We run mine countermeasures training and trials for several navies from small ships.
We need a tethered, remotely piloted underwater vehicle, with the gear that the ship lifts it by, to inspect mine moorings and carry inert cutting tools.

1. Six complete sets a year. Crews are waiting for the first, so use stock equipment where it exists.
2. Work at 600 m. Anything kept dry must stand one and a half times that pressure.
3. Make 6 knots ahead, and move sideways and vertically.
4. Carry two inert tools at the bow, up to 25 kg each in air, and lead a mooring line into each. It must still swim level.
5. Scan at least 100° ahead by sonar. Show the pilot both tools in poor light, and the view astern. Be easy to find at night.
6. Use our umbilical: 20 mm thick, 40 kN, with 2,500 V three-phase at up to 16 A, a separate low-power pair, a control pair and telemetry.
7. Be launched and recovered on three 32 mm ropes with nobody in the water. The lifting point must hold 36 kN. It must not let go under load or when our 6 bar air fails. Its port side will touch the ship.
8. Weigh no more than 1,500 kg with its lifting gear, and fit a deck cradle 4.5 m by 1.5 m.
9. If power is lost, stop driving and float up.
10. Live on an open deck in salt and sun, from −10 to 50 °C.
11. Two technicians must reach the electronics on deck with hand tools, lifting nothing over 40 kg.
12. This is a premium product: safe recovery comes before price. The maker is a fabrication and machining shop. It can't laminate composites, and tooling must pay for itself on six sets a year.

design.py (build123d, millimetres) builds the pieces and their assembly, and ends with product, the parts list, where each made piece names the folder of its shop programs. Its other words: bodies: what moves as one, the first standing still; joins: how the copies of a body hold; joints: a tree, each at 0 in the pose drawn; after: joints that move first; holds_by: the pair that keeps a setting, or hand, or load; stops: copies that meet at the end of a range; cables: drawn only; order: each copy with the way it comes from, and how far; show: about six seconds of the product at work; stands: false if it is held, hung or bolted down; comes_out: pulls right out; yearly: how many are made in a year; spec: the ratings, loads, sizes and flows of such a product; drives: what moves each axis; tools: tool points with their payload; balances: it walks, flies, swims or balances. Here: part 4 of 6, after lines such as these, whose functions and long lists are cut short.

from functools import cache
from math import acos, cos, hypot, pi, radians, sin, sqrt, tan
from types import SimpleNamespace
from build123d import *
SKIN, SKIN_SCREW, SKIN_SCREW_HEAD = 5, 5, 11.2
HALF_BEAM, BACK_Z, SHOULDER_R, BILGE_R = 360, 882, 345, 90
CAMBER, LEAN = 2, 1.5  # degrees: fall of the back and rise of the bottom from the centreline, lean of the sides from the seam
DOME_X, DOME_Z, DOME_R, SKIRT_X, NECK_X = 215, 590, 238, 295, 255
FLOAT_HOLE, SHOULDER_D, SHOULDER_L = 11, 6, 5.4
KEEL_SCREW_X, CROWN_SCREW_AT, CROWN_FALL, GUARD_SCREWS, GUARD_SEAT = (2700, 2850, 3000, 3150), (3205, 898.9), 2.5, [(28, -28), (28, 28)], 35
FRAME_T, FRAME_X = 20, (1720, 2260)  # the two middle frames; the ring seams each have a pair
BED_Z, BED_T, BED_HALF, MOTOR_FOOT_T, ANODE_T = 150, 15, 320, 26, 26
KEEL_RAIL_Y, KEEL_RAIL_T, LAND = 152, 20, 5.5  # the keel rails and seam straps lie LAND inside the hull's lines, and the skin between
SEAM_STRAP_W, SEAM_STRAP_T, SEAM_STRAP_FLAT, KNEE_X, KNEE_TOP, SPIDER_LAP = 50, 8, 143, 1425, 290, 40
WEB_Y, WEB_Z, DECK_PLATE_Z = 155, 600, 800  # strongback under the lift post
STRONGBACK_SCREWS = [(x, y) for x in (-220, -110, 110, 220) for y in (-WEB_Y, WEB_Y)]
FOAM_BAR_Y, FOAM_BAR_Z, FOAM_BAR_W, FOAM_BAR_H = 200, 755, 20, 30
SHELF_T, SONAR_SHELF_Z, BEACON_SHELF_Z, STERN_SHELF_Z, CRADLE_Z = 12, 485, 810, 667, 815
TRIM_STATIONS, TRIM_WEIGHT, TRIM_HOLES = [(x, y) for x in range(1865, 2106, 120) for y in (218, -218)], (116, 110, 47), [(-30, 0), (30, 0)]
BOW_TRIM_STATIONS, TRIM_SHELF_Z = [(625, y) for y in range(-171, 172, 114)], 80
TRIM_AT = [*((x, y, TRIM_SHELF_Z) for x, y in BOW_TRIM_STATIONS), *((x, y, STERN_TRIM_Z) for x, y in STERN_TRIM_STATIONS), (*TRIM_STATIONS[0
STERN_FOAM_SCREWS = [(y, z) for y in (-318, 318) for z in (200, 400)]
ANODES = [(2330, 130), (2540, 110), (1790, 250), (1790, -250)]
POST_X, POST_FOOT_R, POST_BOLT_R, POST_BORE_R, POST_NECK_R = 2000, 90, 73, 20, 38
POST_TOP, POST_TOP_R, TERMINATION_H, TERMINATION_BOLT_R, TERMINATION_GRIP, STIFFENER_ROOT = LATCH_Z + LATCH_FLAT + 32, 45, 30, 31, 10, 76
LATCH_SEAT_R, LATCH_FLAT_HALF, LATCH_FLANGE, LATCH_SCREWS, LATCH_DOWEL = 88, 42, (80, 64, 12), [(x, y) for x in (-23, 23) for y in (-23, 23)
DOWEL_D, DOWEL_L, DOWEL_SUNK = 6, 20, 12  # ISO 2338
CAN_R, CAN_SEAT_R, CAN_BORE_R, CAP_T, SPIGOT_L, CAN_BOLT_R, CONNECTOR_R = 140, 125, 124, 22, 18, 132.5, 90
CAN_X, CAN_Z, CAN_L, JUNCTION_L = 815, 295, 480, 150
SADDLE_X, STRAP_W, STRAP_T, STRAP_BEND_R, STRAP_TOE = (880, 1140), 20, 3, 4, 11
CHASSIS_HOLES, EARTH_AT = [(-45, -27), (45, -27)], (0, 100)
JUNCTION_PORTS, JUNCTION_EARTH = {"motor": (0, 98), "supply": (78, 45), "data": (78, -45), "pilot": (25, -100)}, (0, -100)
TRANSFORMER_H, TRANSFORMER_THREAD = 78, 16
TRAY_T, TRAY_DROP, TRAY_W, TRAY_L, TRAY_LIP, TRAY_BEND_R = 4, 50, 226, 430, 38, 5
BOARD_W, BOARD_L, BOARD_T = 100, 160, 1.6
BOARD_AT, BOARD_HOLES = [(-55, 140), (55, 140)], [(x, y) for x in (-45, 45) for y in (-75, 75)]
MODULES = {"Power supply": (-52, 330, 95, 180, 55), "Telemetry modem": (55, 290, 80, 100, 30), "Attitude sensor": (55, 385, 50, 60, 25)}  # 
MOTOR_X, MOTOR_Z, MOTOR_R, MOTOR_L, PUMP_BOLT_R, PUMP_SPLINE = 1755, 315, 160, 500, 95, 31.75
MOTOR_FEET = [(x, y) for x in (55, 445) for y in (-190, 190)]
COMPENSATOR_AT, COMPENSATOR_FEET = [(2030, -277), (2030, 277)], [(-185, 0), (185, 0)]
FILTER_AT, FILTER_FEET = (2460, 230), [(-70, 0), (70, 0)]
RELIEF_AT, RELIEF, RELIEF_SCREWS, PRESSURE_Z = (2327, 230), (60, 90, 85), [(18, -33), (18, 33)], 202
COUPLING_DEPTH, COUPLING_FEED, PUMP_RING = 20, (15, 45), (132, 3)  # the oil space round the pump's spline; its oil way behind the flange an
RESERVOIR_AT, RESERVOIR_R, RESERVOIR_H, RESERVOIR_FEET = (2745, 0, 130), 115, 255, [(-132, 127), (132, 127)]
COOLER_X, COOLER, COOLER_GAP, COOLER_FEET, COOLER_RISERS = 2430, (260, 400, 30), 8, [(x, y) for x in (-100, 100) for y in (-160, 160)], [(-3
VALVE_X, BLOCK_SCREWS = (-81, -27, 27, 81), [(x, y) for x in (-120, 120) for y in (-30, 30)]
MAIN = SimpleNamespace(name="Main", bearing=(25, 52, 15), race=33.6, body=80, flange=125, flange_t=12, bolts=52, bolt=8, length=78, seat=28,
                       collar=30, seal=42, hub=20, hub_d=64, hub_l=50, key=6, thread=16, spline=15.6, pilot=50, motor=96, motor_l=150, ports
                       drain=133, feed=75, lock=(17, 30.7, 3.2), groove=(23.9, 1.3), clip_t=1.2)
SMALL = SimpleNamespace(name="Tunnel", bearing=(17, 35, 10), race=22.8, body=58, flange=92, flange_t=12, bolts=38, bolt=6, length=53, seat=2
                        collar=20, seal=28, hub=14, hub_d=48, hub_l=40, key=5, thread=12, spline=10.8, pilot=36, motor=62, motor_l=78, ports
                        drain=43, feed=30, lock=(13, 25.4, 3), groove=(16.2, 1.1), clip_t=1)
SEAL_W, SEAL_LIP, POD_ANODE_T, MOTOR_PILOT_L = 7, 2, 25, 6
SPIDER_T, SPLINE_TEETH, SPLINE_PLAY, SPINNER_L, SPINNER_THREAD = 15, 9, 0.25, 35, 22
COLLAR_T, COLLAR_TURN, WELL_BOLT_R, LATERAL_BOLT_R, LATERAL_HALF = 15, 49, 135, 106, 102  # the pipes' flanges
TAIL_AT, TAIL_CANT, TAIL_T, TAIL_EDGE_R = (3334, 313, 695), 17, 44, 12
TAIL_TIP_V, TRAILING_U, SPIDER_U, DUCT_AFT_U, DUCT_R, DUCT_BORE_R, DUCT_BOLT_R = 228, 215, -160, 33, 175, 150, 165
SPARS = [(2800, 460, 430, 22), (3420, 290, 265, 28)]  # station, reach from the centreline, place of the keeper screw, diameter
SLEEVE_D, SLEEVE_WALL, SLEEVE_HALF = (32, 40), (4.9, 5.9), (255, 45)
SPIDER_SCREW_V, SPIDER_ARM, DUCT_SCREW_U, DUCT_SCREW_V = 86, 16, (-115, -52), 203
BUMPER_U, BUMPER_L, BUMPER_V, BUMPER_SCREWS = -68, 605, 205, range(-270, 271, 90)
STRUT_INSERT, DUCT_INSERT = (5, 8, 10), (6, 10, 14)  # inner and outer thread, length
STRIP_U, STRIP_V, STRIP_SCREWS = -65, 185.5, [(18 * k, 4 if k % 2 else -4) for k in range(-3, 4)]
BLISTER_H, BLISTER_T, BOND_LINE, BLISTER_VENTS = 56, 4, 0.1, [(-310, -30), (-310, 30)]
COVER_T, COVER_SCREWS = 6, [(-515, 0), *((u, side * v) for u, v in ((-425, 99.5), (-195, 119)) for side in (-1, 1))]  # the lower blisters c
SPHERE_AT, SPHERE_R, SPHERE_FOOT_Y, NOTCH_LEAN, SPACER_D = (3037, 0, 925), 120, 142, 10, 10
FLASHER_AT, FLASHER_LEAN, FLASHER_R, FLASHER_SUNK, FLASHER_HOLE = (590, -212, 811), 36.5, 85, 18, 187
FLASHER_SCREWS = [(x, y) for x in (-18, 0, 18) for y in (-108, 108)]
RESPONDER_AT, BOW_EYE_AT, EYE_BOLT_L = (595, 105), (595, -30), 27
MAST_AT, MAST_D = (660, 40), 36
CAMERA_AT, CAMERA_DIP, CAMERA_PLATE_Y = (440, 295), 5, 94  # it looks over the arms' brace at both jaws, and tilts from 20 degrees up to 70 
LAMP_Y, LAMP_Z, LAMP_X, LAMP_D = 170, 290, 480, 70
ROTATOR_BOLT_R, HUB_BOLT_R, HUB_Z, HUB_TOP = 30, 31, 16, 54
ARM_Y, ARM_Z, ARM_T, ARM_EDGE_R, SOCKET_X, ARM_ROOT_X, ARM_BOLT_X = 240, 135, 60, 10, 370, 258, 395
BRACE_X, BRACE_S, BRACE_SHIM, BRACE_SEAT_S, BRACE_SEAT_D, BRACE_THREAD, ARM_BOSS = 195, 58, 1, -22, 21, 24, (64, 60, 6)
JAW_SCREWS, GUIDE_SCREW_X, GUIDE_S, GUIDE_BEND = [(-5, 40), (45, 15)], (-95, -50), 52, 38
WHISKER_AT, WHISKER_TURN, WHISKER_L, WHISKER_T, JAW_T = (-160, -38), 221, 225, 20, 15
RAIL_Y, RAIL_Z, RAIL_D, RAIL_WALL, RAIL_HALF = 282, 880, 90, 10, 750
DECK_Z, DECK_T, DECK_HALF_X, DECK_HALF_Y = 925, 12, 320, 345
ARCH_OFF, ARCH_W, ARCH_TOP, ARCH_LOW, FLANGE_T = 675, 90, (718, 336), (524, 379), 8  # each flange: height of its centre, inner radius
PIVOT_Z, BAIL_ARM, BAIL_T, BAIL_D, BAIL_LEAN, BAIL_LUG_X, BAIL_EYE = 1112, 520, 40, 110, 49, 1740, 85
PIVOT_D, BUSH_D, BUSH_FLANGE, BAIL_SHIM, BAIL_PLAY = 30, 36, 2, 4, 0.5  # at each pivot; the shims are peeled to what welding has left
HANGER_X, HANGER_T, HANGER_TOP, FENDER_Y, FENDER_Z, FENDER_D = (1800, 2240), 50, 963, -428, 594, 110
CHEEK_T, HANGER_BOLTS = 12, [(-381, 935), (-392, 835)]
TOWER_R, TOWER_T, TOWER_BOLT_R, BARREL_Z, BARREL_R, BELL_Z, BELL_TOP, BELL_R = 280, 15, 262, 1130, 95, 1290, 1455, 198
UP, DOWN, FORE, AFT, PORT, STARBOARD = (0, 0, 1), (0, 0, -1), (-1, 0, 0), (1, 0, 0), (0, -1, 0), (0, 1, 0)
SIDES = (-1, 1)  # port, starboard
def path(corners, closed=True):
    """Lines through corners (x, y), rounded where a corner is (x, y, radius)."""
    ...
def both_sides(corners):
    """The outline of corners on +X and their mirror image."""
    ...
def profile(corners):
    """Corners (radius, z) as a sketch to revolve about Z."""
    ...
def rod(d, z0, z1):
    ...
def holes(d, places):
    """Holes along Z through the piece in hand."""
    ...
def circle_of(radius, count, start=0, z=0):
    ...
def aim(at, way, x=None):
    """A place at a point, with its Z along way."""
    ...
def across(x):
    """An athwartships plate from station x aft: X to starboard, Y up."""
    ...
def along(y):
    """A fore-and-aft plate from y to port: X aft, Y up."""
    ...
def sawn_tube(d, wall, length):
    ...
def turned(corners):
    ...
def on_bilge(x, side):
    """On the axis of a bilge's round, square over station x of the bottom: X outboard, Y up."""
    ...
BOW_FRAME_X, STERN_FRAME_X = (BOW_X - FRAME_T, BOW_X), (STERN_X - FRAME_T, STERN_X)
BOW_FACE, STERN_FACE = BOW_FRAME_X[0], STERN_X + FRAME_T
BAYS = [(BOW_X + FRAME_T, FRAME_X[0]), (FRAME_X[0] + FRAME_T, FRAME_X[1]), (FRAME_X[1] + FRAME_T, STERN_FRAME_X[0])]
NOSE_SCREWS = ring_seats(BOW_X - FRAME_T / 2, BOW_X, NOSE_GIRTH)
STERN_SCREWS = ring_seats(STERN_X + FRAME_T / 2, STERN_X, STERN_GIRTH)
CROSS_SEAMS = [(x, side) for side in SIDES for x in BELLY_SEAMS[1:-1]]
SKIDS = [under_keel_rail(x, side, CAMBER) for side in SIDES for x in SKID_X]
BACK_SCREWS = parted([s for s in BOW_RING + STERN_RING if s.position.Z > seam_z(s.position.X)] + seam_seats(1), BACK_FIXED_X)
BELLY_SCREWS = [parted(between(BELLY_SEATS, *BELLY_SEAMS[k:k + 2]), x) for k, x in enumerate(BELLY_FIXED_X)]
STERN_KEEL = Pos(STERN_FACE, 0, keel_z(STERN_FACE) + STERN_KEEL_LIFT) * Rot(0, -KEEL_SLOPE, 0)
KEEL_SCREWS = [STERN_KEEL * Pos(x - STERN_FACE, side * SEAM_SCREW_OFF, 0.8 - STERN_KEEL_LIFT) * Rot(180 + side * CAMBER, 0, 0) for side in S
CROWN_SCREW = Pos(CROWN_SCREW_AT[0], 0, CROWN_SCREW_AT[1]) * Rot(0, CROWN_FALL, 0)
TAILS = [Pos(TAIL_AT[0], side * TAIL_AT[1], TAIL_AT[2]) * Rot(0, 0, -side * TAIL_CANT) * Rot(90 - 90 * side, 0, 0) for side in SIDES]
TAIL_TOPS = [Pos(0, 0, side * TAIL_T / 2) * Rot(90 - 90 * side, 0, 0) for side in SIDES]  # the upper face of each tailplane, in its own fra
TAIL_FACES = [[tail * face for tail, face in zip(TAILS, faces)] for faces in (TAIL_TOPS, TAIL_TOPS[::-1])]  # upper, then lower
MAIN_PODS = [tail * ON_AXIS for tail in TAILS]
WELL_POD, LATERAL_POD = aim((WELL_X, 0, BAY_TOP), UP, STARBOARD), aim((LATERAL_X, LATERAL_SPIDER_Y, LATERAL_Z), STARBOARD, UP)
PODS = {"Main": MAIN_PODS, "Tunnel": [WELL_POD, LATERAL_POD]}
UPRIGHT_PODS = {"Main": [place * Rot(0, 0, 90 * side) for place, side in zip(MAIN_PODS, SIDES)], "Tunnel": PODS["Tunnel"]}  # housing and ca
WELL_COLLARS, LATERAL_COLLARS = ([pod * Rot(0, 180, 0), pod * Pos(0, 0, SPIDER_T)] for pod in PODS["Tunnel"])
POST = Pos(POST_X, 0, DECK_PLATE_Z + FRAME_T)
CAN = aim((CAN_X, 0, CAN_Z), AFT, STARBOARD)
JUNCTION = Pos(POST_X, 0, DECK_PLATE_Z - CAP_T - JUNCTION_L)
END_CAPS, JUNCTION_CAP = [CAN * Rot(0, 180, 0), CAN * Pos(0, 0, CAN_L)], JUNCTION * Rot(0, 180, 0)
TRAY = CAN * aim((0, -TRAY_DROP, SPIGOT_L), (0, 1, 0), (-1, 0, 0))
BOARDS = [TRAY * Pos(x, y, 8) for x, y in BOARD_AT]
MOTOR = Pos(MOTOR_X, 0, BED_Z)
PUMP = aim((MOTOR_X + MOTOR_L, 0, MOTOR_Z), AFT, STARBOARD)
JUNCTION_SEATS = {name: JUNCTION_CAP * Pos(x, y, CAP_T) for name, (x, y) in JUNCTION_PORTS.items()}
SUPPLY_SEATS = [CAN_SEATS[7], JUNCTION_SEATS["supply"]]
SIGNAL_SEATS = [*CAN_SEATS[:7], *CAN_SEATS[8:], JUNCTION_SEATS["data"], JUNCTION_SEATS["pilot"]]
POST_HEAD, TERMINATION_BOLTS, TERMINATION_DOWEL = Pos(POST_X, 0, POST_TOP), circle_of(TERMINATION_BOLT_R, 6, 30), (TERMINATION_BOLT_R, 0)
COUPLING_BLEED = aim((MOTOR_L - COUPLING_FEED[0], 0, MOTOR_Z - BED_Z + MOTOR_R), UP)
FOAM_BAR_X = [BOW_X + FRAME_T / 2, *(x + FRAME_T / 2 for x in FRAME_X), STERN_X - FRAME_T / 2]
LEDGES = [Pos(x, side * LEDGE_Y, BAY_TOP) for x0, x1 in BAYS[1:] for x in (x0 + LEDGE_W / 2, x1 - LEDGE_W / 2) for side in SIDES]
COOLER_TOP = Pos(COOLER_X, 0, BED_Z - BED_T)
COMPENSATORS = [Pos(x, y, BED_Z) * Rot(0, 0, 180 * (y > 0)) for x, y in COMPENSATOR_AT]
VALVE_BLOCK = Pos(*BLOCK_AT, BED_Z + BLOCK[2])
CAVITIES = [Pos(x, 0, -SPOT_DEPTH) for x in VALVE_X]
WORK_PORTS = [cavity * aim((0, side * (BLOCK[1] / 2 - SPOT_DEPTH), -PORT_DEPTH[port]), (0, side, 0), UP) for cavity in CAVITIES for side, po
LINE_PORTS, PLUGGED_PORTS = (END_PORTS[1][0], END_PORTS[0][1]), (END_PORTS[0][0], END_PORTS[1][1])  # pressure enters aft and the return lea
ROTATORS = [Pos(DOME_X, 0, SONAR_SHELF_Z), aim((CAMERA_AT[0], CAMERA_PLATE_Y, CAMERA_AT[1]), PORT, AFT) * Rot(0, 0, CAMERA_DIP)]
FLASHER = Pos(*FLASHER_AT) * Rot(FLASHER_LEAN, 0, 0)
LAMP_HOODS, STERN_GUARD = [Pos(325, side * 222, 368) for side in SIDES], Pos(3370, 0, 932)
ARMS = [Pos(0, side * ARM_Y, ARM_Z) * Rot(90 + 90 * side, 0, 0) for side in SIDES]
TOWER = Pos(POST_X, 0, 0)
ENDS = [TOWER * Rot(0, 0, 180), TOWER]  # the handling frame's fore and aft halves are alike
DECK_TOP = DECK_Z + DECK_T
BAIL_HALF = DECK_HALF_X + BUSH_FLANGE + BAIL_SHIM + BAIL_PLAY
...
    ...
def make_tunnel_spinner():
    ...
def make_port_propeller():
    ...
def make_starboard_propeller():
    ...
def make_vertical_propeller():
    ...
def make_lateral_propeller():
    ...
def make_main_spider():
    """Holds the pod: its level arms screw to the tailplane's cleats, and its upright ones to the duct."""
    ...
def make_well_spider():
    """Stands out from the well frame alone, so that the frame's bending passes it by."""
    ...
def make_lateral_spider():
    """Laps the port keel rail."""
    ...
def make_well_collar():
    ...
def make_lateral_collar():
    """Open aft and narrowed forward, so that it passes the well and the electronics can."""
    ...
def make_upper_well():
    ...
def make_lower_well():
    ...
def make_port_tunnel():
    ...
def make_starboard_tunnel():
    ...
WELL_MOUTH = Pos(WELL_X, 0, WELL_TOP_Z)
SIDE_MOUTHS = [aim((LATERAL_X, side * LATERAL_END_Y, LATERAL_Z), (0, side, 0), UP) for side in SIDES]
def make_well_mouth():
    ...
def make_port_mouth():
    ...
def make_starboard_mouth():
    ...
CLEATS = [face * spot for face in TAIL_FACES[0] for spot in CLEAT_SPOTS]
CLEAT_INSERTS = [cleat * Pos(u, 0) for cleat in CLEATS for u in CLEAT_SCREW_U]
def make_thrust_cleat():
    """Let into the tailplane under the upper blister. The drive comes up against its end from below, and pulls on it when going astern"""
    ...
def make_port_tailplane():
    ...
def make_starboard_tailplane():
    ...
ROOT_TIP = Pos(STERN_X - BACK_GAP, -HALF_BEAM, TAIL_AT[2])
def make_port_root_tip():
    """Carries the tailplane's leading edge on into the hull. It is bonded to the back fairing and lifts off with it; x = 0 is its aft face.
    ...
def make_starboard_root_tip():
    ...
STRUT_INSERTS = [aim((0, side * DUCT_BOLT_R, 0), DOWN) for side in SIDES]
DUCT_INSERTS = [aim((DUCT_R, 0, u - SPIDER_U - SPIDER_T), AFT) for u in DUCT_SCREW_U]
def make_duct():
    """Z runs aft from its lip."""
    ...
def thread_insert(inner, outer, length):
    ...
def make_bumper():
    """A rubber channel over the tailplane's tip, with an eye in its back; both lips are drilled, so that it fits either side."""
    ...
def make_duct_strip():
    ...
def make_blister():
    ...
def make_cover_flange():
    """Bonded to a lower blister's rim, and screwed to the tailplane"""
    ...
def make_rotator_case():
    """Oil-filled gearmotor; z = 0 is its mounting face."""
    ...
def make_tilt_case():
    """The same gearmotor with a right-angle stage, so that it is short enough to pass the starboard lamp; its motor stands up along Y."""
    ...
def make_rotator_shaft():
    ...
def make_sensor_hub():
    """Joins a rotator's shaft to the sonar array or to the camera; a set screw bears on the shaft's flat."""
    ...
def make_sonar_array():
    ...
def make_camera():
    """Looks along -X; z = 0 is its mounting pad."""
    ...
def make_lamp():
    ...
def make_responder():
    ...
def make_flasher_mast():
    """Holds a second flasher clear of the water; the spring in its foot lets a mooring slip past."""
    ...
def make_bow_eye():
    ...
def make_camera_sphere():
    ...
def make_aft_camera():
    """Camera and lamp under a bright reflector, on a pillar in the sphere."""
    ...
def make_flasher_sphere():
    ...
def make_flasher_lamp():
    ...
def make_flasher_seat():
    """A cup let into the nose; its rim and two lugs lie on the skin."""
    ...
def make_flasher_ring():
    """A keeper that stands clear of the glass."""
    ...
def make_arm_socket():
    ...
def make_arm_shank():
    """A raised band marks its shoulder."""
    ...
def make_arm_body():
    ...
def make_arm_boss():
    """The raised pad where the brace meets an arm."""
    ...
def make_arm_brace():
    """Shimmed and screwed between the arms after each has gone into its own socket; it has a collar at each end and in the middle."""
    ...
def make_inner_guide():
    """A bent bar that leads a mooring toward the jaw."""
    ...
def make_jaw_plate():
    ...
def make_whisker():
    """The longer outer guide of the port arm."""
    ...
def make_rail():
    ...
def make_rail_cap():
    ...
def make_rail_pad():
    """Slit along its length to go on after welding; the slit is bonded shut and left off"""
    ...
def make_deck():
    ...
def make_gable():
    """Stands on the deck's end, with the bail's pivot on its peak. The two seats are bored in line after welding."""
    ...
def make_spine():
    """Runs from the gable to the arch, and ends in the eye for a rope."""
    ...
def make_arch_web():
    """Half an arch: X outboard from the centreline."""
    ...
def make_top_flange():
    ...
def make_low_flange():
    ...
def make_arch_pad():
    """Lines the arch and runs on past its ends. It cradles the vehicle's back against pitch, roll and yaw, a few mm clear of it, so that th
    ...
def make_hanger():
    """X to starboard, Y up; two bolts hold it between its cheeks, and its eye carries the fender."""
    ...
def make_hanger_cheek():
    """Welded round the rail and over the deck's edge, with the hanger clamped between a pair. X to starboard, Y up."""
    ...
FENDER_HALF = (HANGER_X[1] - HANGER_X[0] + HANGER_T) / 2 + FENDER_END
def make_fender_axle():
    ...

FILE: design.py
def make_bail_arm():
    """Y runs from the pivot to the tube. The two seats are bored in line after welding."""
    with BuildPart() as part:
        with BuildSketch():
            Circle(38)
            with Locations((0, BAIL_ARM)):
                Circle(BAIL_D / 2 + 7)
            add(both_sides([(38 * sqrt(1 - (24 / BAIL_ARM) ** 2), -38 * 24 / BAIL_ARM), (62 * sqrt(1 - (24 / BAIL_ARM) ** 2), BAIL_ARM - 62 * 24 / BAIL_ARM)]))
        extrude(amount=BAIL_T)
        holes(PIVOT_D, [(0, 0)])
    return part.part


def make_bail_tube():
    with BuildPart() as part:
        add(sawn_tube(BAIL_D, 10, 2 * BAIL_HALF))
        add(aim((0, 0, BAIL_HALF), AFT) * rod(6, 0, BAIL_D), mode=Mode.SUBTRACT)  # vent
    return part.part


def make_bail_sleeve():
    """Slit and bonded like the rail pads"""
    return sawn_tube(BAIL_D + 14, 7, 330)


def make_bail_lug():
    """X along the tube, Y away from the pivots."""
    with BuildPart() as part:
        extrude(both_sides([(52, BAIL_D / 2), (22, BAIL_EYE + 32, 26)]), FRAME_T)
        holes(25, [(0, BAIL_EYE)])
    return part.part


def make_pivot_bush():
    """Its flange is shut in between gable and arm; its bore allows for closing as it is pressed in."""
    end = BUSH_FLANGE + FRAME_T
    return turned([(15.7, 0), (24, 0), (24, BUSH_FLANGE), (18.04, BUSH_FLANGE), (18.04, end - 1), (17.5, end), (15.2, end), (15.2, 0.5)])


PIVOT_GRIP = BAIL_T + BAIL_HALF - DECK_HALF_X + FRAME_T + BAIL_SHIM + BAIL_PLAY  # long enough for the widest bail that welding leaves


def make_pivot_pin():
    return turned([(0, -10), (21, -10), (22, -9), (22, 0), (15.04, 0), (15.04, PIVOT_GRIP - 0.5), (14.5, PIVOT_GRIP), (10, PIVOT_GRIP), (10, PIVOT_GRIP + 2),
                   (8.3, PIVOT_GRIP + 2), (8.3, PIVOT_GRIP + 7), (10, PIVOT_GRIP + 7), (10, PIVOT_GRIP + 28), (8, PIVOT_GRIP + 30), (0, PIVOT_GRIP + 30)])


def make_shackle_bow():
    """Its pin lies along X, and its crown points along Z."""
    with BuildPart() as part:
        line = Plane.XZ * path([(-24, 15), (-24, 78, 23.9), (24, 78, 23.9), (24, 15)], closed=False)
        with BuildSketch(Plane(line @ 0, z_dir=line % 0)):
            Circle(10)
        sweep(path=line)
        for side in SIDES:
            add(aim((0, 0, 0), (side, 0, 0)) * rod(48, FRAME_T / 2 + 0.2, 36))
        add(aim((0, 0, 0), AFT) * rod(24, -40, 0), mode=Mode.SUBTRACT)
        add(aim((0, 0, 0), AFT) * rod(24.6, 0, 40), mode=Mode.SUBTRACT)
    return part.part


def make_shackle_pin():
    with BuildPart() as part:
        add(fitting(24, 72, 36, 14, 24, 2))
    return part.part


def make_thimble():
    """The open liner of a rope's eye; it lies in the bow's crown."""
    with BuildPart() as part:
        line = Plane.YZ * path([(-22, 185), (-42, 56.5, 33), (42, 56.5, 33), (22, 185)], closed=False)
        with BuildSketch(Plane(line @ 0, z_dir=line % 0)):
            Circle(11)
        sweep(path=line)
    return part.part


# ================================================================ standard fasteners, all A4 stainless
HEADS = {"ISO4762": {4: (7, 4), 5: (8.5, 5), 6: (10, 6), 8: (13, 8), 10: (16, 10), 12: (18, 12), 16: (24, 16)}, "ISO7380": {6: (10.5, 3.3), 8: (14, 4.4)},
         "ISO10642": {SKIN_SCREW: (SKIN_SCREW_HEAD, 3.1)}, "ISO7045": {3: (5.6, 2.4)}, "TAPPING": {4.8: (9.1, 3.9)}, "SHOULDER": {SKIN_SCREW: (16, 1.5)}}
KEYS = {3: 2, 4: 3, 4.8: 3, 5: 4, 6: 5, 8: 6, 10: 8, 12: 10, 16: 14}


@cache
def screw(standard, d, length):
    across_head, height = HEADS[standard][d]
    crown = [(across_head / 2, height - d / 10), (across_head / 2 - d / 10, height)] if standard == "ISO4762" else [(across_head / 2, height / 4), (across_head / 4 + 0.4, height)]
    point = (d / 10, 0.8 * d) if standard == "TAPPING" else (d / 2 - 0.6, 0.6)
    head = [(d / 2, -height), (across_head / 2, 0), (0, 0)] if standard == "ISO10642" else [(d / 2, 0), (across_head / 2, 0), *crown, (0, height)]
    if standard == "SHOULDER":
        head[:1] = [(d / 2, -SHOULDER_L), (SHOULDER_D / 2, -SHOULDER_L), (SHOULDER_D / 2, 0)]
    with BuildPart() as part:
        revolve(profile([(0, -length), (point[0], -length), (d / 2, point[1] - length), *head]), Axis.Z)
        with BuildSketch(Plane.XY.offset(head[-1][1])):
            RegularPolygon((KEYS[d] - (standard in ("ISO7380", "ISO10642", "SHOULDER"))) / 2, 6, major_radius=False)
        extrude(amount=-3 if standard == "SHOULDER" else -0.55 * height, mode=Mode.SUBTRACT)
    return part.part


def lock_nut(d, flats, height, total):
    with BuildPart() as part:
        with BuildSketch():
            RegularPolygon(flats / 2, 6, major_radius=False)
        extrude(amount=height)
        add(rod(flats - 1.5, height, total))
        holes(d, [(0, 0)])
    return part.part


def washer(bore, outside, thickness):
    return sawn_tube(outside, (outside - bore) / 2, thickness)


def dowel():
    return turned([(0, 0), (DOWEL_D / 2 - 0.3, 0), (DOWEL_D / 2, 1), (DOWEL_D / 2, DOWEL_L - 1), (DOWEL_D / 2 - 0.3, DOWEL_L), (0, DOWEL_L)])


def set_screw():
    return turned([(0, -12), (2.4, -12), (3, -11.4), (3, 0), (0, 0)])


def under(place, z, spots):
    """Seats of screws that are driven up a place's Z."""
    return [place * Pos(0, 0, z) * spot * Rot(180, 0, 0) for spot in spots]


def over(place, z, spots):
    return [place * Pos(0, 0, z) * spot for spot in spots]


def spots_of(points):
    return [Pos(x, y) for x, y in points]


BOLT_RING = circle_of(CAN_BOLT_R, 8, 22.5)
BUMPERS = [tail * Pos(BUMPER_U, 0, 0) for tail in TAILS]
STRIPS = [tail * Pos(STRIP_U, STRIP_V) * top for tail, top in zip(TAILS, TAIL_TOPS)]
TRANSFORMER = JUNCTION_CAP * Pos(0, 0, -SPIGOT_L) * Rot(0, 180, 0)
CAPS = [*END_CAPS, JUNCTION_CAP]
DUCTS = [place * Pos(0, 0, SPIDER_T) for place in MAIN_PODS]
JUNCTION_LID = JUNCTION * Pos(0, 0, JUNCTION_L)
JAWS = [arm * Pos(0, 0, side * (ARM_T + JAW_T) / 2 - JAW_T / 2) for arm, side in zip(ARMS, SIDES)]
ARCHES = [end * Pos(ARCH_OFF, 0, 0) * Rot(0, 0, turn) for end in ENDS for turn in (0, 180)]
FENDER = aim((sum(HANGER_X) / 2, FENDER_Y, FENDER_Z), AFT)
FENDER_ENDS = [FENDER * Rot(turn, 0, 0) * Pos(0, 0, FENDER_HALF) for turn in (180, 0)]
PIVOTS = [end * aim((BAIL_HALF + BAIL_T, 0, PIVOT_Z), FORE) for end in ENDS]
HANGER_SEATS = [aim((x + out * (HANGER_T / 2 + CHEEK_T), y, z), (out, 0, 0)) for x, out in zip(HANGER_X, (-1, 1)) for y, z in HANGER_BOLTS]

RELIEF_SEAT = Pos(*RELIEF_AT, BED_Z)

SPIDER_WASHER, SPAR_WASHER = (6.4, 18, 1.6), (8.4, 24, 2)  # ISO 7093, to spread the screws' load on paint and plastic
SPIDER_SEATS = [cleat * Pos(SPIDER_U + SPIDER_T / 2, 0, SPIDER_T) for cleat in CLEATS]
SPAR_SEATS = [Pos(x, side * y, TAIL_AT[2] + TAIL_T / 2) for side in SIDES for x, _, y, _ in SPARS]

# name: standard, diameter, length, seats. No liquid thread-locker is used, since it cracks ASA: machine screws have a nylon patch. Those on plastic go in at 1 N m
SCREWS = {
    "Nose screw": ("ISO10642", SKIN_SCREW, 16, NOSE_SCREWS),
    "Back screw": ("ISO10642", SKIN_SCREW, 16, BACK_SCREWS[0]),
    "Back shoulder screw": ("SHOULDER", SKIN_SCREW, 16, BACK_SCREWS[1]),
    "Belly screw": ("ISO10642", SKIN_SCREW, 16, [seat for fixed, _ in BELLY_SCREWS for seat in fixed]),
    "Belly shoulder screw": ("SHOULDER", SKIN_SCREW, 16, [seat for _, floating in BELLY_SCREWS for seat in floating]),
    "Stern screw": ("ISO10642", SKIN_SCREW, 16, STERN_SCREWS),
    "Stern shoulder screw": ("SHOULDER", SKIN_SCREW, 16, [*KEEL_SCREWS, CROWN_SCREW]),
    "Guard screw": ("TAPPING", 4.8, 25, over(STERN_GUARD, -GUARD_SEAT, spots_of(GUARD_SCREWS))),
    "Foam screw": ("ISO4762", 10, 70, under(across(STERN_FRAME_X[0]), 0, spots_of(STERN_FOAM_SCREWS))),
    "Foam bar screw": ("ISO4762", 6, 45, [Pos(x, side * FOAM_BAR_Y, FOAM_BAR_Z + FOAM_BAR_H) for side in SIDES for x in FOAM_BAR_X]),
    "Termination screw": ("ISO4762", 8, 25, over(POST_HEAD, TERMINATION_GRIP, TERMINATION_BOLTS)),
    "Strongback screw": ("ISO4762", 10, 40, over(POST, 0, spots_of(STRONGBACK_SCREWS))),
    "Post screw": ("ISO4762", 12, 35, over(POST, FRAME_T, circle_of(POST_BOLT_R, 6))),
    "Lid screw": ("ISO4762", 6, 55, over(POST, 0, BOLT_RING)),
    "Cap screw": ("ISO4762", 6, 35, [seat for cap in CAPS for seat in over(cap, CAP_T, BOLT_RING)]),
    "Earth screw": ("ISO4762", 6, 12, [seat for cap, spot in zip(CAPS[1:], (EARTH_AT, JUNCTION_EARTH)) for seat in under(cap, -SPIGOT_L, [Pos(*spot)])]),
    "Transformer screw": ("ISO4762", 8, 90, [TRANSFORMER * Pos(0, 0, TRANSFORMER_H)]),
    "Tray screw": ("ISO4762", 6, 16, under(END_CAPS[0], -SPIGOT_L - TRAY_T, spots_of(CHASSIS_HOLES))),
    "Board screw": ("ISO7045", 3, 6, [seat for board in BOARDS for seat in over(board, BOARD_T, spots_of(BOARD_HOLES))]),
    "Module screw": ("ISO4762", 4, 12, [seat for name in MODULES for seat in under(TRAY, 0, spots_of(module_holes(name)))]),
    "Can strap screw": ("ISO4762", 8, 20, [Pos(x + FRAME_T / 2, side * (CAN_R + 22), CAN_Z - CAN_STRAP[1] + STRAP_T) for x in SADDLE_X for side in SIDES]),
    "Motor foot screw": ("ISO4762", 12, 40, over(MOTOR, MOTOR_FOOT_T, spots_of(MOTOR_FEET))),
    "Pump screw": ("ISO4762", 12, 45, over(PUMP, 20, circle_of(PUMP_BOLT_R, 4, 45))),
    "Compensator screw": ("ISO4762", 8, 25, [seat for place in COMPENSATORS for seat in over(place, 10, spots_of(COMPENSATOR_FEET))]),
    "Filter screw": ("ISO4762", 8, 25, over(Pos(*FILTER_AT, BED_Z), 10, spots_of(FILTER_FEET))),
    "Relief screw": ("ISO4762", 8, 100, over(RELIEF_SEAT, RELIEF[2], spots_of(RELIEF_SCREWS))),
    "Block screw": ("ISO4762", 8, 150, over(VALVE_BLOCK, 0, spots_of(BLOCK_SCREWS))),
    "Cooler screw": ("ISO4762", 8, 50, under(COOLER_TOP, -COOLER_GAP - COOLER[2], spots_of(COOLER_FEET))),
    "Reservoir screw": ("ISO4762", 10, 30, over(across(STERN_FACE), SHELF_T, spots_of(RESERVOIR_FEET))),
    "Trim screw": ("ISO4762", 8, 60, [seat for spot in TRIM_AT for seat in under(Pos(*spot), -TRIM_WEIGHT[2], spots_of(TRIM_HOLES))]),
    "Anode screw": ("ISO4762", 8, 40, over(Pos(), BED_Z + ANODE_T, spots_of(ANODES))),
    **{f"{pod.name} motor screw": ("ISO4762", pod.bolt, 35 + anode, [seat for place in PODS[pod.name] for seat in under(place, -pod.flange_t - 10 - anode, circle_of(pod.bolts, 4, 45))])
       for pod, anode in ((MAIN, POD_ANODE_T), (SMALL, 0))},
    "Collar screw": ("ISO4762", 6, 25, [seat for places, radius in ((WELL_COLLARS, WELL_BOLT_R), (LATERAL_COLLARS, LATERAL_BOLT_R)) for place in places
                                        for seat in over(place, COLLAR_T, circle_of(radius, 4, COLLAR_TURN))]),
    **{f"{pod.name} cap screw": ("ISO4762", pod.cap_bolt, 25, [seat for place in PODS[pod.name] for seat in over(place, pod.length + pod.cap_t - pod.cap_bolt - 0.5, circle_of(pod.cap_bolts, 4, 45))])
       for pod in (MAIN, SMALL)},
    "Strut screw": ("ISO4762", 5, 25, [seat for place in MAIN_PODS for seat in under(place, 0, [Pos(0, side * DUCT_BOLT_R) for side in SIDES])]),
    "Spider screw": ("ISO7380", 6, 30, [seat * Pos(0, 0, SPIDER_WASHER[2]) for seat in SPIDER_SEATS]),
    "Cleat screw": ("ISO4762", 6, 25, [seat * Pos(0, 0, SPIDER_T) for seat in CLEAT_INSERTS]),
    "Duct screw": ("ISO4762", 6, 40, [tail * aim((u, DUCT_SCREW_V, 0), STARBOARD) for tail in TAILS for u in DUCT_SCREW_U]),
    "Spar screw": ("ISO7380", 8, 35, [seat * Pos(0, 0, SPAR_WASHER[2]) for seat in SPAR_SEATS]),
    "Bumper screw": ("TAPPING", 4.8, 25, [place * Pos(u, BUMPER_V) * top * Pos(0, 0, 6) for place, top in zip(BUMPERS, TAIL_TOPS) for u in BUMPER_SCREWS]),
    "Strip screw": ("TAPPING", 4.8, 19, [seat for place in STRIPS for seat in over(place, 3, spots_of(STRIP_SCREWS))]),
    "Cover screw": ("TAPPING", 4.8, 19, [seat for face in TAIL_FACES[1] for seat in over(face, COVER_T, spots_of(COVER_SCREWS))]),
    "Flasher screw": ("TAPPING", 4.8, 16, over(FLASHER, 13, spots_of(FLASHER_SCREWS))),
    "Sphere screw": ("ISO4762", 6, 90, [Pos(*SPHERE_AT) * Pos(0, side * SPHERE_FOOT_Y, STRAP_T - SPHERE_STRAP[1]) for side in SIDES]),
    "Rotator screw": ("ISO4762", 6, 25, [seat for place in ROTATORS for seat in over(place, SHELF_T, circle_of(ROTATOR_BOLT_R, 4, 45))]),
    "Hub screw": ("ISO4762", 5, 16, [seat for place in ROTATORS for seat in under(place, HUB_TOP - 8, circle_of(HUB_BOLT_R, 4, 45))]),
    "Arm bolt": ("ISO4762", 10, 90, [arm * aim((ARM_BOLT_X, -35, 0), PORT) for arm in ARMS]),
    "Brace screw": ("ISO4762", 12, 100, [arm * aim((BRACE_X, BRACE_SEAT_S, 0), PORT) for arm in ARMS]),
    "Guide screw": ("ISO4762", 8, 25, [arm * aim((x, GUIDE_S - 10, 0), PORT) for arm in ARMS for x in GUIDE_SCREW_X]),
    "Jaw screw": ("ISO4762", 10, 35, [aim((x, side * (ARM_Y - s), ARM_Z - ARM_T / 2 - JAW_T), DOWN) for side in SIDES for x, s in JAW_SCREWS]),
    "Tower screw": ("ISO4762", 10, 25, over(TOWER, DECK_TOP + TOWER_T, circle_of(TOWER_BOLT_R, 12))),
    "Latch screw": ("ISO4762", 8, 25, [seat for place in PLUNGERS for seat in over(place, LATCH_FLANGE[2], spots_of(LATCH_SCREWS))]),
    "Hanger bolt": ("ISO4762", 16, 100, HANGER_SEATS),
    "Fender screw": ("ISO4762", 12, 30, [end * Pos(0, 0, 6) for end in FENDER_ENDS]),
}


def screws(name):
    *size, seats = SCREWS[name]
    return [seat * screw(*size) for seat in seats]


def each(places, piece):
    return [place * piece for place in places]


def in_pods(pod, piece, *heights):
    return [place * Pos(0, 0, z) * piece for place in PODS[pod.name] for z in heights or (0,)]


def blocks(name):
    return each([Pos(*box[::2]) for box in FOAM_BLOCKS[name]], foam_block(name))


def to_both_sides(x, length):
    return [Pos(x + length * (side < 0), 0, 0) * Rot(0, 0, 90 - 90 * side) * across(0) for side in SIDES]


if __name__ == "__main__":
    assembly = Compound(children=[
        across(BOW_FRAME_X[0]) * make_nose_frame(),  # Nose frame-1
        across(BOW_FRAME_X[1]) * make_bow_frame(),  # Bow frame-1
        across(FRAME_X[0]) * make_well_frame(),  # Well frame-1
        across(FRAME_X[1]) * make_pump_frame(),  # Pump frame-1
        across(STERN_FRAME_X[0]) * make_stern_frame(),  # Stern frame-1
        across(STERN_FRAME_X[1]) * make_tail_frame(),  # Tail frame-1
        *each(map(seam_rail_place, SIDES), make_seam_rail()),  # Seam rail
        *each(map(girder_place, SIDES), make_side_girder()),  # Side girder
        *each([on_bilge(*seam) * Rot(0, 0, CAMBER) for seam in CROSS_SEAMS], make_seam_strap()),  # Seam strap
        STERN_KEEL * make_stern_keel(),  # Stern keel-1
        Pos(0, 0, TRIM_SHELF_Z) * make_trim_shelf(),  # Trim shelf-1
        *each([along(side * KEEL_RAIL_Y) for side in SIDES], make_fore_keel_rail()),  # Fore keel rail
        *each([along(side * KEEL_RAIL_Y) for side in SIDES], make_mid_keel_rail()),  # Mid keel rail
        across(KNEE_X) * make_spider_knee(),  # Spider knee-1
        *each(LEDGES, make_foam_ledge()),  # Foam ledge
        Pos(0, 0, BED_Z - BED_T) * make_motor_bed(),  # Motor bed-1
        Pos(0, 0, BED_Z - BED_T) * make_valve_bed(),  # Valve bed-1
        *each([Pos(POST_X, 0, 0) * along(side * WEB_Y + FRAME_T / 2) for side in SIDES], make_strongback_web()),  # Strongback web
        *each(map(across, SADDLE_X), make_can_saddle()),  # Can saddle
        WELL_POD * make_well_spider(),  # Well spider-1
        LATERAL_POD * make_lateral_spider(),  # Lateral spider-1
        Pos(0, 0, SONAR_SHELF_Z) * make_sonar_shelf(),  # Sonar shelf-1
        along(CAMERA_PLATE_Y) * make_camera_plate(),  # Camera plate-1
        Pos(0, 0, BEACON_SHELF_Z) * make_beacon_shelf(),  # Beacon shelf-1
        *each([aim((BOW_FACE, side * LAMP_Y, LAMP_Z), FORE) for side in SIDES], make_lamp_stalk()),  # Lamp stalk
        *each([arm * across(0) for arm in ARMS], make_arm_socket()),  # Arm socket
        Pos(0, 0, STERN_SHELF_Z) * make_stern_shelf(),  # Stern shelf-1
        along(SHELF_T / 2) * make_stern_web(),  # Stern web-1
        aim((SPARS[0][0], SLEEVE_HALF[0], TAIL_AT[2]), PORT) * make_fore_sleeve(),  # Fore sleeve-1
        aim((SPARS[1][0], SLEEVE_HALF[1], TAIL_AT[2]), PORT, UP) * make_aft_sleeve(),  # Aft sleeve-1
        aim((SPARS[0][0], 0, TAIL_AT[2]), PORT, AFT) * make_fore_spar(),  # Fore spar-1
        aim((SPARS[1][0], 0, TAIL_AT[2]), PORT, AFT) * make_aft_spar(),  # Aft spar-1
        Pos(SPHERE_AT[0], 0, CRADLE_Z) * make_sphere_cradle(),  # Sphere cradle-1
        *each([Pos(x, y, BED_Z) for x, y in ANODES], make_anode()),  # Anode
        *screws("Anode screw"),  # Anode screw

        Pos(POST_X, 0, DECK_PLATE_Z) * make_strongback_plate(),  # Strongback plate-1
        POST * make_lift_post(),  # Lift post-1
        POST * make_post_foot(),  # Post foot-1
        *screws("Strongback screw"),  # Strongback screw
        *screws("Post screw"),  # Post screw
        CAN * make_electronics_tube(),  # Electronics tube-1
        JUNCTION * make_junction_tube(),  # Junction tube-1
        *each(END_CAPS, make_end_cap()),  # End cap
        JUNCTION_CAP * make_junction_cap(),  # Junction cap-1
        JUNCTION_LID * make_junction_lid(),  # Junction lid-1
        *each([cap * Pos(0, 0, -9.75) for cap in (*CAPS, JUNCTION_LID)], o_ring(242, 5)),  # Can O-ring
        *each(SIGNAL_SEATS, make_connector()),  # Connector
        *each(SUPPLY_SEATS, make_supply_connector()),  # Supply connector
        JUNCTION_SEATS["motor"] * make_motor_socket(),  # Motor socket-1
        JUNCTION_SEATS["motor"] * make_motor_plug(),  # Motor plug-1
        JUNCTION_LID * Pos(0, 0, CAP_T) * make_umbilical_socket(),  # Umbilical socket-1
        POST * make_umbilical_termination(),  # Umbilical termination-1
        POST_HEAD * make_bend_stiffener(),  # Bend stiffener-1
        POST_HEAD * Pos(*TERMINATION_DOWEL, -DOWEL_SUNK) * dowel(),  # Termination dowel-1
        *screws("Termination screw"),  # Termination screw
        TRANSFORMER * make_transformer(),  # Transformer-1
        TRAY * make_electronics_tray(),  # Electronics tray-1
        *each(BOARDS, make_node_board()),  # Node board
        *each([seat for board in BOARDS for seat in over(board, -8, spots_of(BOARD_HOLES))], washer(3, 4.2, 8)),  # Standoff
        TRAY * Pos(*MODULES["Power supply"][:2], TRAY_T) * make_power_supply(),  # Power supply-1
        TRAY * Pos(*MODULES["Telemetry modem"][:2], TRAY_T) * make_telemetry_modem(),  # Telemetry modem-1
        TRAY * Pos(*MODULES["Attitude sensor"][:2], TRAY_T) * make_attitude_sensor(),  # Attitude sensor-1
        *each([Pos(0, 0, CAN_Z) * across(x) for x in SADDLE_X], make_can_strap()),  # Can strap
        *each([Pos(0, 0, CAN_Z) * across(x + STRAP_W / 2) for x in SADDLE_X], make_can_liner()),  # Can liner
        *screws("Lid screw"),  # Lid screw
        *screws("Cap screw"),  # Cap screw
        *screws("Earth screw"),  # Earth screw
        *screws("Transformer screw"),  # Transformer screw
        *screws("Tray screw"),  # Tray screw
        *screws("Board screw"),  # Board screw
        *screws("Module screw"),  # Module screw
        *screws("Can strap screw"),  # Can strap screw

        MOTOR * make_pump_motor(),  # Pump motor-1
        PUMP * make_pump_motor_shaft(),  # Pump motor shaft-1
        PUMP * make_pump(),  # Pump-1
        PUMP * make_pump_shaft(),  # Pump shaft-1
        PUMP * Pos(0, 0, -1.15) * o_ring(*PUMP_RING),  # Pump O-ring-1
        MOTOR * COUPLING_BLEED * make_bleed_plug(),  # Coupling bleed plug-1
        RELIEF_SEAT * make_relief_valve(),  # Relief valve-1
        *screws("Relief screw"),  # Relief screw
        *each(COMPENSATORS, make_compensator()),  # Compensator
        Pos(*FILTER_AT, BED_Z) * make_oil_filter(),  # Oil filter-1
        Pos(*RESERVOIR_AT) * make_reservoir(),  # Reservoir-1
        COOLER_TOP * make_oil_cooler(),  # Oil cooler-1
        VALVE_BLOCK * make_valve_block(),  # Valve block-1
        *each([VALVE_BLOCK * cavity for cavity in CAVITIES[:2]], make_cartridge_valve()),  # Tunnel valve
        *each([VALVE_BLOCK * cavity for cavity in CAVITIES[2:]], make_cartridge_valve()),  # Cartridge valve
        *each([VALVE_BLOCK * port for port in WORK_PORTS], make_elbow()),  # Elbow
        *each([VALVE_BLOCK * port for port in LINE_PORTS], make_line_elbow()),  # Line elbow
        *each([VALVE_BLOCK * port for port in PLUGGED_PORTS], make_port_plug()),  # Port plug
        *screws("Motor foot screw"),  # Motor foot screw
        *screws("Pump screw"),  # Pump screw
        *screws("Compensator screw"),  # Compensator screw
        *screws("Filter screw"),  # Filter screw
        *screws("Block screw"),  # Block screw
        *screws("Cooler screw"),  # Cooler screw
        *screws("Reservoir screw"),  # Reservoir screw

        *each(UPRIGHT_PODS["Main"], make_main_housing()),  # Main housing
        *each(UPRIGHT_PODS["Main"], make_main_seal_cap()),  # Main seal cap
        *each([place * feed_seat(MAIN) for place in UPRIGHT_PODS["Main"]], make_feed_banjo()),  # Main feed banjo
        *each([place * bleed_seat(MAIN) for place in UPRIGHT_PODS["Main"]], make_bleed_plug()),  # Main bleed plug
        *in_pods(MAIN, make_main_shaft()),  # Main shaft
        *in_pods(MAIN, inner_ring(MAIN), MAIN.seat, MAIN.seat + MAIN.bearing[2]),  # Main inner ring
        *in_pods(MAIN, outer_ring(MAIN), MAIN.seat, MAIN.seat + MAIN.bearing[2]),  # Main outer ring
        *in_pods(MAIN, circlip(MAIN), MAIN.seat - MAIN.clip_t),  # Main circlip
        *in_pods(MAIN, shaft_seal(MAIN), MAIN.length + MAIN.cap_t - SEAL_LIP - SEAL_W),  # Main seal
        *in_pods(MAIN, o_ring(MAIN.bearing[1] - 3.2, 2), MAIN.length - 8.35),  # Main O-ring
        *in_pods(MAIN, shaft_key(MAIN)),  # Main key
        *in_pods(MAIN, o_ring(MAIN.pilot, 2), 0.9 - MAIN.flange_t),  # Main pilot O-ring
        *in_pods(MAIN, washer(*MAIN.lock), hub_z(MAIN) + MAIN.hub_l),  # Main lock washer
        *in_pods(MAIN, make_main_spinner(), hub_z(MAIN) + MAIN.hub_l + MAIN.lock[2]),  # Main spinner
        *in_pods(MAIN, hydraulic_motor(MAIN)),  # Main motor
        *in_pods(MAIN, motor_shaft(MAIN)),  # Main motor shaft
        *in_pods(MAIN, make_main_spider()),  # Main spider
        *each(DUCTS, make_duct()),  # Duct
        *each([duct * seat for duct in DUCTS for seat in STRUT_INSERTS], thread_insert(*STRUT_INSERT)),  # Strut insert
        *each([duct * seat for duct in DUCTS for seat in DUCT_INSERTS], thread_insert(*DUCT_INSERT)),  # Duct insert
        *each([place * Pos(0, 0, -MAIN.flange_t - 10 - POD_ANODE_T) * Rot(0, 0, turn) for place in MAIN_PODS for turn in (0, 180)], make_pod_anode()),  # Pod anode
        MAIN_PODS[0] * Pos(0, 0, hub_z(MAIN)) * make_port_propeller(),  # Port propeller-1
        MAIN_PODS[1] * Pos(0, 0, hub_z(MAIN)) * make_starboard_propeller(),  # Starboard propeller-1
        *screws("Main motor screw"),  # Main motor screw
        *screws("Main cap screw"),  # Main cap screw
        *screws("Strut screw"),  # Strut screw
        *each(UPRIGHT_PODS["Tunnel"], make_tunnel_housing()),  # Tunnel housing
        *each(UPRIGHT_PODS["Tunnel"], make_tunnel_seal_cap()),  # Tunnel seal cap
        *each([place * feed_seat(SMALL) for place in UPRIGHT_PODS["Tunnel"]], make_feed_banjo()),  # Tunnel feed banjo
        *each([place * bleed_seat(SMALL) for place in UPRIGHT_PODS["Tunnel"]], make_bleed_plug()),  # Tunnel bleed plug
        *in_pods(SMALL, make_tunnel_shaft()),  # Tunnel shaft
        *in_pods(SMALL, inner_ring(SMALL), SMALL.seat, SMALL.seat + SMALL.bearing[2]),  # Tunnel inner ring
        *in_pods(SMALL, outer_ring(SMALL), SMALL.seat, SMALL.seat + SMALL.bearing[2]),  # Tunnel outer ring
        *in_pods(SMALL, circlip(SMALL), SMALL.seat - SMALL.clip_t),  # Tunnel circlip
        *in_pods(SMALL, shaft_seal(SMALL), SMALL.length + SMALL.cap_t - SEAL_LIP - SEAL_W),  # Tunnel seal
        *in_pods(SMALL, o_ring(SMALL.bearing[1] - 3.2, 2), SMALL.length - 8.35),  # Tunnel O-ring
        *in_pods(SMALL, shaft_key(SMALL)),  # Tunnel key
        *in_pods(SMALL, o_ring(SMALL.pilot, 2), 0.9 - SMALL.flange_t),  # Tunnel pilot O-ring
        *in_pods(SMALL, washer(*SMALL.lock), hub_z(SMALL) + SMALL.hub_l),  # Tunnel lock washer
        *in_pods(SMALL, make_tunnel_spinner(), hub_z(SMALL) + SMALL.hub_l + SMALL.lock[2]),  # Tunnel spinner
        *in_pods(SMALL, hydraulic_motor(SMALL)),  # Tunnel motor
        *in_pods(SMALL, motor_shaft(SMALL)),  # Tunnel motor shaft
        WELL_POD * Pos(0, 0, hub_z(SMALL)) * make_vertical_propeller(),  # Vertical propeller-1

        LATERAL_POD * Pos(0, 0, hub_z(SMALL)) * make_lateral_propeller(),  # Lateral propeller-1
        *screws("Tunnel motor screw"),  # Tunnel motor screw
        *screws("Tunnel cap screw"),  # Tunnel cap screw
        WELL_POD * Pos(0, 0, SPIDER_T) * make_upper_well(),  # Upper well-1
        WELL_POD * make_lower_well(),  # Lower well-1
        LATERAL_POD * make_port_tunnel(),  # Port tunnel-1
        LATERAL_POD * Pos(0, 0, SPIDER_T) * make_starboard_tunnel(),  # Starboard tunnel-1
        *each(WELL_COLLARS, make_well_collar()),  # Well collar
        *each(LATERAL_COLLARS, make_lateral_collar()),  # Lateral collar
        *screws("Collar screw"),  # Collar screw
        WELL_MOUTH * make_well_mouth(),  # Well mouth-1
        SIDE_MOUTHS[0] * make_port_mouth(),  # Port mouth-1
        SIDE_MOUTHS[1] * make_starboard_mouth(),  # Starboard mouth-1

        TAILS[0] * make_port_tailplane(),  # Port tailplane-1
        TAILS[1] * make_starboard_tailplane(),  # Starboard tailplane-1
        ROOT_TIP * make_port_root_tip(),  # Port root tip-1
        Pos(0, 2 * HALF_BEAM, 0) * ROOT_TIP * make_starboard_root_tip(),  # Starboard root tip-1
        *each([face * Pos(0, 0, z + BOND_LINE) for z, faces in zip((0, COVER_T), TAIL_FACES) for face in faces], make_blister()),  # Blister
        *each(TAIL_FACES[1], make_cover_flange()),  # Cover flange
        *screws("Cover screw"),  # Cover screw
        *each(BUMPERS, make_bumper()),  # Bumper
        *each(STRIPS, make_duct_strip()),  # Duct strip
        *each(CLEAT_INSERTS, thread_insert(*DUCT_INSERT)),  # Cleat insert
        *each(CLEATS, make_thrust_cleat()),  # Thrust cleat
        *screws("Cleat screw"),  # Cleat screw
        *each(SPIDER_SEATS, washer(*SPIDER_WASHER)),  # Spider washer
        *screws("Spider screw"),  # Spider screw
        *screws("Duct screw"),  # Duct screw
        *each(SPAR_SEATS, washer(*SPAR_WASHER)),  # Spar washer
        *screws("Spar screw"),  # Spar screw
        *screws("Bumper screw"),  # Bumper screw
        *screws("Strip screw"),  # Strip screw

        ROTATORS[0] * make_rotator_case(),  # Rotator case-1
        ROTATORS[0] * make_rotator_shaft(),  # Rotator shaft-1
        ROTATORS[1] * make_tilt_case(),  # Tilt case-1
        ROTATORS[1] * make_rotator_shaft(),  # Tilt shaft-1
        *each(ROTATORS, make_sensor_hub()),  # Sensor hub
        *each([place * aim((20, 0, HUB_Z + 13), AFT) for place in ROTATORS], set_screw()),  # Set screw
        ROTATORS[0] * Pos(0, 0, HUB_TOP) * make_sonar_array(),  # Sonar array-1
        ROTATORS[1] * Pos(0, 0, HUB_TOP) * make_camera(),  # Camera-1
        *each([aim((LAMP_X, side * LAMP_Y, LAMP_Z), FORE) for side in SIDES], make_lamp()),  # Lamp
        Pos(*RESPONDER_AT, BEACON_SHELF_Z + FRAME_T) * make_responder(),  # Responder-1
        Pos(*MAST_AT, BEACON_SHELF_Z + FRAME_T) * make_flasher_mast(),  # Flasher mast-1
        Pos(*BOW_EYE_AT, BEACON_SHELF_Z + FRAME_T) * make_bow_eye(),  # Bow eye-1
        FLASHER * make_flasher_seat(),  # Flasher seat-1
        FLASHER * Pos(0, 0, -FLASHER_SUNK) * make_flasher_sphere(),  # Flasher sphere-1
        FLASHER * Pos(0, 0, -FLASHER_SUNK) * make_flasher_lamp(),  # Flasher lamp-1
        FLASHER * Pos(0, 0, 10) * make_flasher_ring(),  # Flasher ring-1
        Pos(SPHERE_AT[0], 0, CRADLE_Z + SHELF_T) * make_sphere_cushion(),  # Sphere cushion-1
        Pos(*SPHERE_AT) * make_camera_sphere(),  # Camera sphere-1
        Pos(*SPHERE_AT) * make_aft_camera(),  # Aft camera-1
        Pos(*SPHERE_AT) * across(-STRAP_W / 2) * make_sphere_strap(),  # Sphere strap-1
        Pos(*SPHERE_AT) * across(0) * make_sphere_liner(),  # Sphere liner-1
        *screws("Rotator screw"),  # Rotator screw
        *screws("Hub screw"),  # Hub screw
        *screws("Flasher screw"),  # Flasher screw
        *each([Pos(SPHERE_AT[0], side * SPHERE_FOOT_Y, CRADLE_Z + SHELF_T) for side in SIDES], make_strap_spacer()),  # Strap spacer
        *screws("Sphere screw"),  # Sphere screw

        *each(to_both_sides(BAYS[0][0], BOW_FOAM_L), make_bow_foam()),  # Bow foam
        make_crown_foam(),  # Crown foam-1
        *each(to_both_sides(BAYS[0][0], BOW_FOAM_L), make_leg_foam()),  # Leg foam
        *each(to_both_sides(BAYS[1][0], BAYS[1][1] - BAYS[1][0]), make_side_foam()),  # Side foam
        across(BAYS[2][0]) * make_aft_foam(),  # Aft foam-1
        make_stern_foam(),  # Stern foam-1
        *screws("Foam screw"),  # Foam screw
        make_port_quarter_foam(),  # Port quarter foam-1
        make_starboard_quarter_foam(),  # Starboard quarter foam-1
        make_nose_foam(),  # Nose foam-1
        *blocks("Chin foam"),  # Chin foam
        *blocks("Motor foam"),  # Motor foam
        *blocks("Flank foam"),  # Flank foam
        *each(to_both_sides(BAYS[0][0] + BOW_FOAM_L, BAYS[0][1] - BAYS[0][0] - BOW_FOAM_L), make_well_foam()),  # Well foam
        *blocks("Keel foam"),  # Keel foam
        *blocks("Bilge foam"),  # Bilge foam
        *each(ENDS, make_strongback_foam()),  # Strongback foam
        *each([Pos(*spot) for spot in TRIM_AT], make_trim_weight()),  # Trim weight
        *screws("Trim screw"),  # Trim screw
        *each([Pos(0, side * FOAM_BAR_Y, FOAM_BAR_Z) for side in SIDES], make_foam_bar()),  # Foam bar
        *screws("Foam bar screw"),  # Foam bar screw

        make_nose_fairing(),  # Nose fairing-1
        aim((DOME_X, 0, DOME_Z), FORE) * make_sonar_dome(),  # Sonar dome-1
        make_back_fairing(),  # Back fairing-1
        make_bow_belly_panel(),  # Bow belly panel-1
        make_fore_belly_panel(),  # Fore belly panel-1
        make_mid_belly_panel(),  # Mid belly panel-1
        make_aft_belly_panel(),  # Aft belly panel-1
        *each(SKIDS, make_skid()),  # Skid
        make_port_stern_fairing(),  # Port stern fairing-1
        make_starboard_stern_fairing(),  # Starboard stern fairing-1
        LAMP_HOODS[0] * make_port_lamp_hood(),  # Port lamp hood-1
        LAMP_HOODS[1] * make_starboard_lamp_hood(),  # Starboard lamp hood-1
        STERN_GUARD * make_stern_guard(),  # Stern guard-1
        *screws("Nose screw"),  # Nose screw
        *screws("Back screw"),  # Back screw
        *screws("Belly screw"),  # Belly screw
        *screws("Stern screw"),  # Stern screw
        *screws("Back shoulder screw"),  # Back shoulder screw
        *screws("Belly shoulder screw"),  # Belly shoulder screw
        *screws("Stern shoulder screw"),  # Stern shoulder screw
        *screws("Guard screw"),  # Guard screw

        *each([arm * across(0) for arm in ARMS], make_arm_shank()),  # Arm shank
        *each(ARMS, make_arm_body()),  # Arm body
        aim((BRACE_X, 0, ARM_Z), PORT) * make_arm_brace(),  # Arm brace-1
        *each([arm * aim((BRACE_X, BRACE_S, 0), STARBOARD) for arm in ARMS], washer(14.5, 40, BRACE_SHIM)),  # Brace shim
        *each([Pos(BRACE_X, side * (ARM_Y - 12), ARM_Z + ARM_T / 2) for side in SIDES], make_arm_boss()),  # Arm boss
        *screws("Brace screw"),  # Brace screw
        *each(ARMS, make_inner_guide()),  # Inner guide
        *each(JAWS, make_jaw_plate()),  # Jaw plate
        JAWS[0] * Pos(*WHISKER_AT, -WHISKER_T) * Rot(0, 0, WHISKER_TURN) * make_whisker(),  # Whisker-1
        *each([arm * aim((ARM_BOLT_X, 35, 0), STARBOARD) for arm in ARMS], lock_nut(10, 16, 8.4, 11.4)),  # Arm nut
        *screws("Arm bolt"),  # Arm bolt
        *screws("Guide screw"),  # Guide screw
        *screws("Jaw screw"),  # Jaw screw

        Pos(POST_X, 0, DECK_Z) * make_deck(),  # Deck-1
        *each([aim((POST_X - RAIL_HALF, side * RAIL_Y, RAIL_Z), AFT) for side in SIDES], make_rail()),  # Rail
        *each([end * aim((RAIL_HALF, side * RAIL_Y, RAIL_Z), AFT) for end in ENDS for side in SIDES], make_rail_cap()),  # Rail cap
        *each([end * aim((DECK_HALF_X + 5, side * RAIL_Y, RAIL_Z), AFT) for end in ENDS for side in SIDES], make_rail_pad()),  # Rail pad
        *each([end * across(DECK_HALF_X - FRAME_T) for end in ENDS], make_gable()),  # Gable
        *each([end * along(FRAME_T / 2) for end in ENDS], make_spine()),  # Spine
        *each([arch * across(-SHELF_T / 2) for arch in ARCHES], make_arch_web()),  # Arch web
        *each([arch * Pos(0, 0, ARCH_TOP[0]) * across(0) for arch in ARCHES], make_top_flange()),  # Top flange
        *each([arch * Pos(0, 0, ARCH_LOW[0]) * across(0) for arch in ARCHES[::2]], make_low_flange()),  # Low flange
        *each([arch * Pos(0, 0, ARCH_LOW[0]) * across(0) for arch in ARCHES[::2]], make_arch_pad()),  # Arch pad
        *each([across(x - HANGER_T / 2) for x in HANGER_X], make_hanger()),  # Hanger
        *each([across(x + off) for x in HANGER_X for off in (-HANGER_T / 2 - CHEEK_T, HANGER_T / 2)], make_hanger_cheek()),  # Hanger cheek
        *each([seat * Rot(180, 0, 0) * Pos(0, 0, HANGER_T + 2 * CHEEK_T) for seat in HANGER_SEATS], lock_nut(16, 24, 14.8, 19.6)),  # Hanger nut
        FENDER * make_fender_axle(),  # Fender axle-1
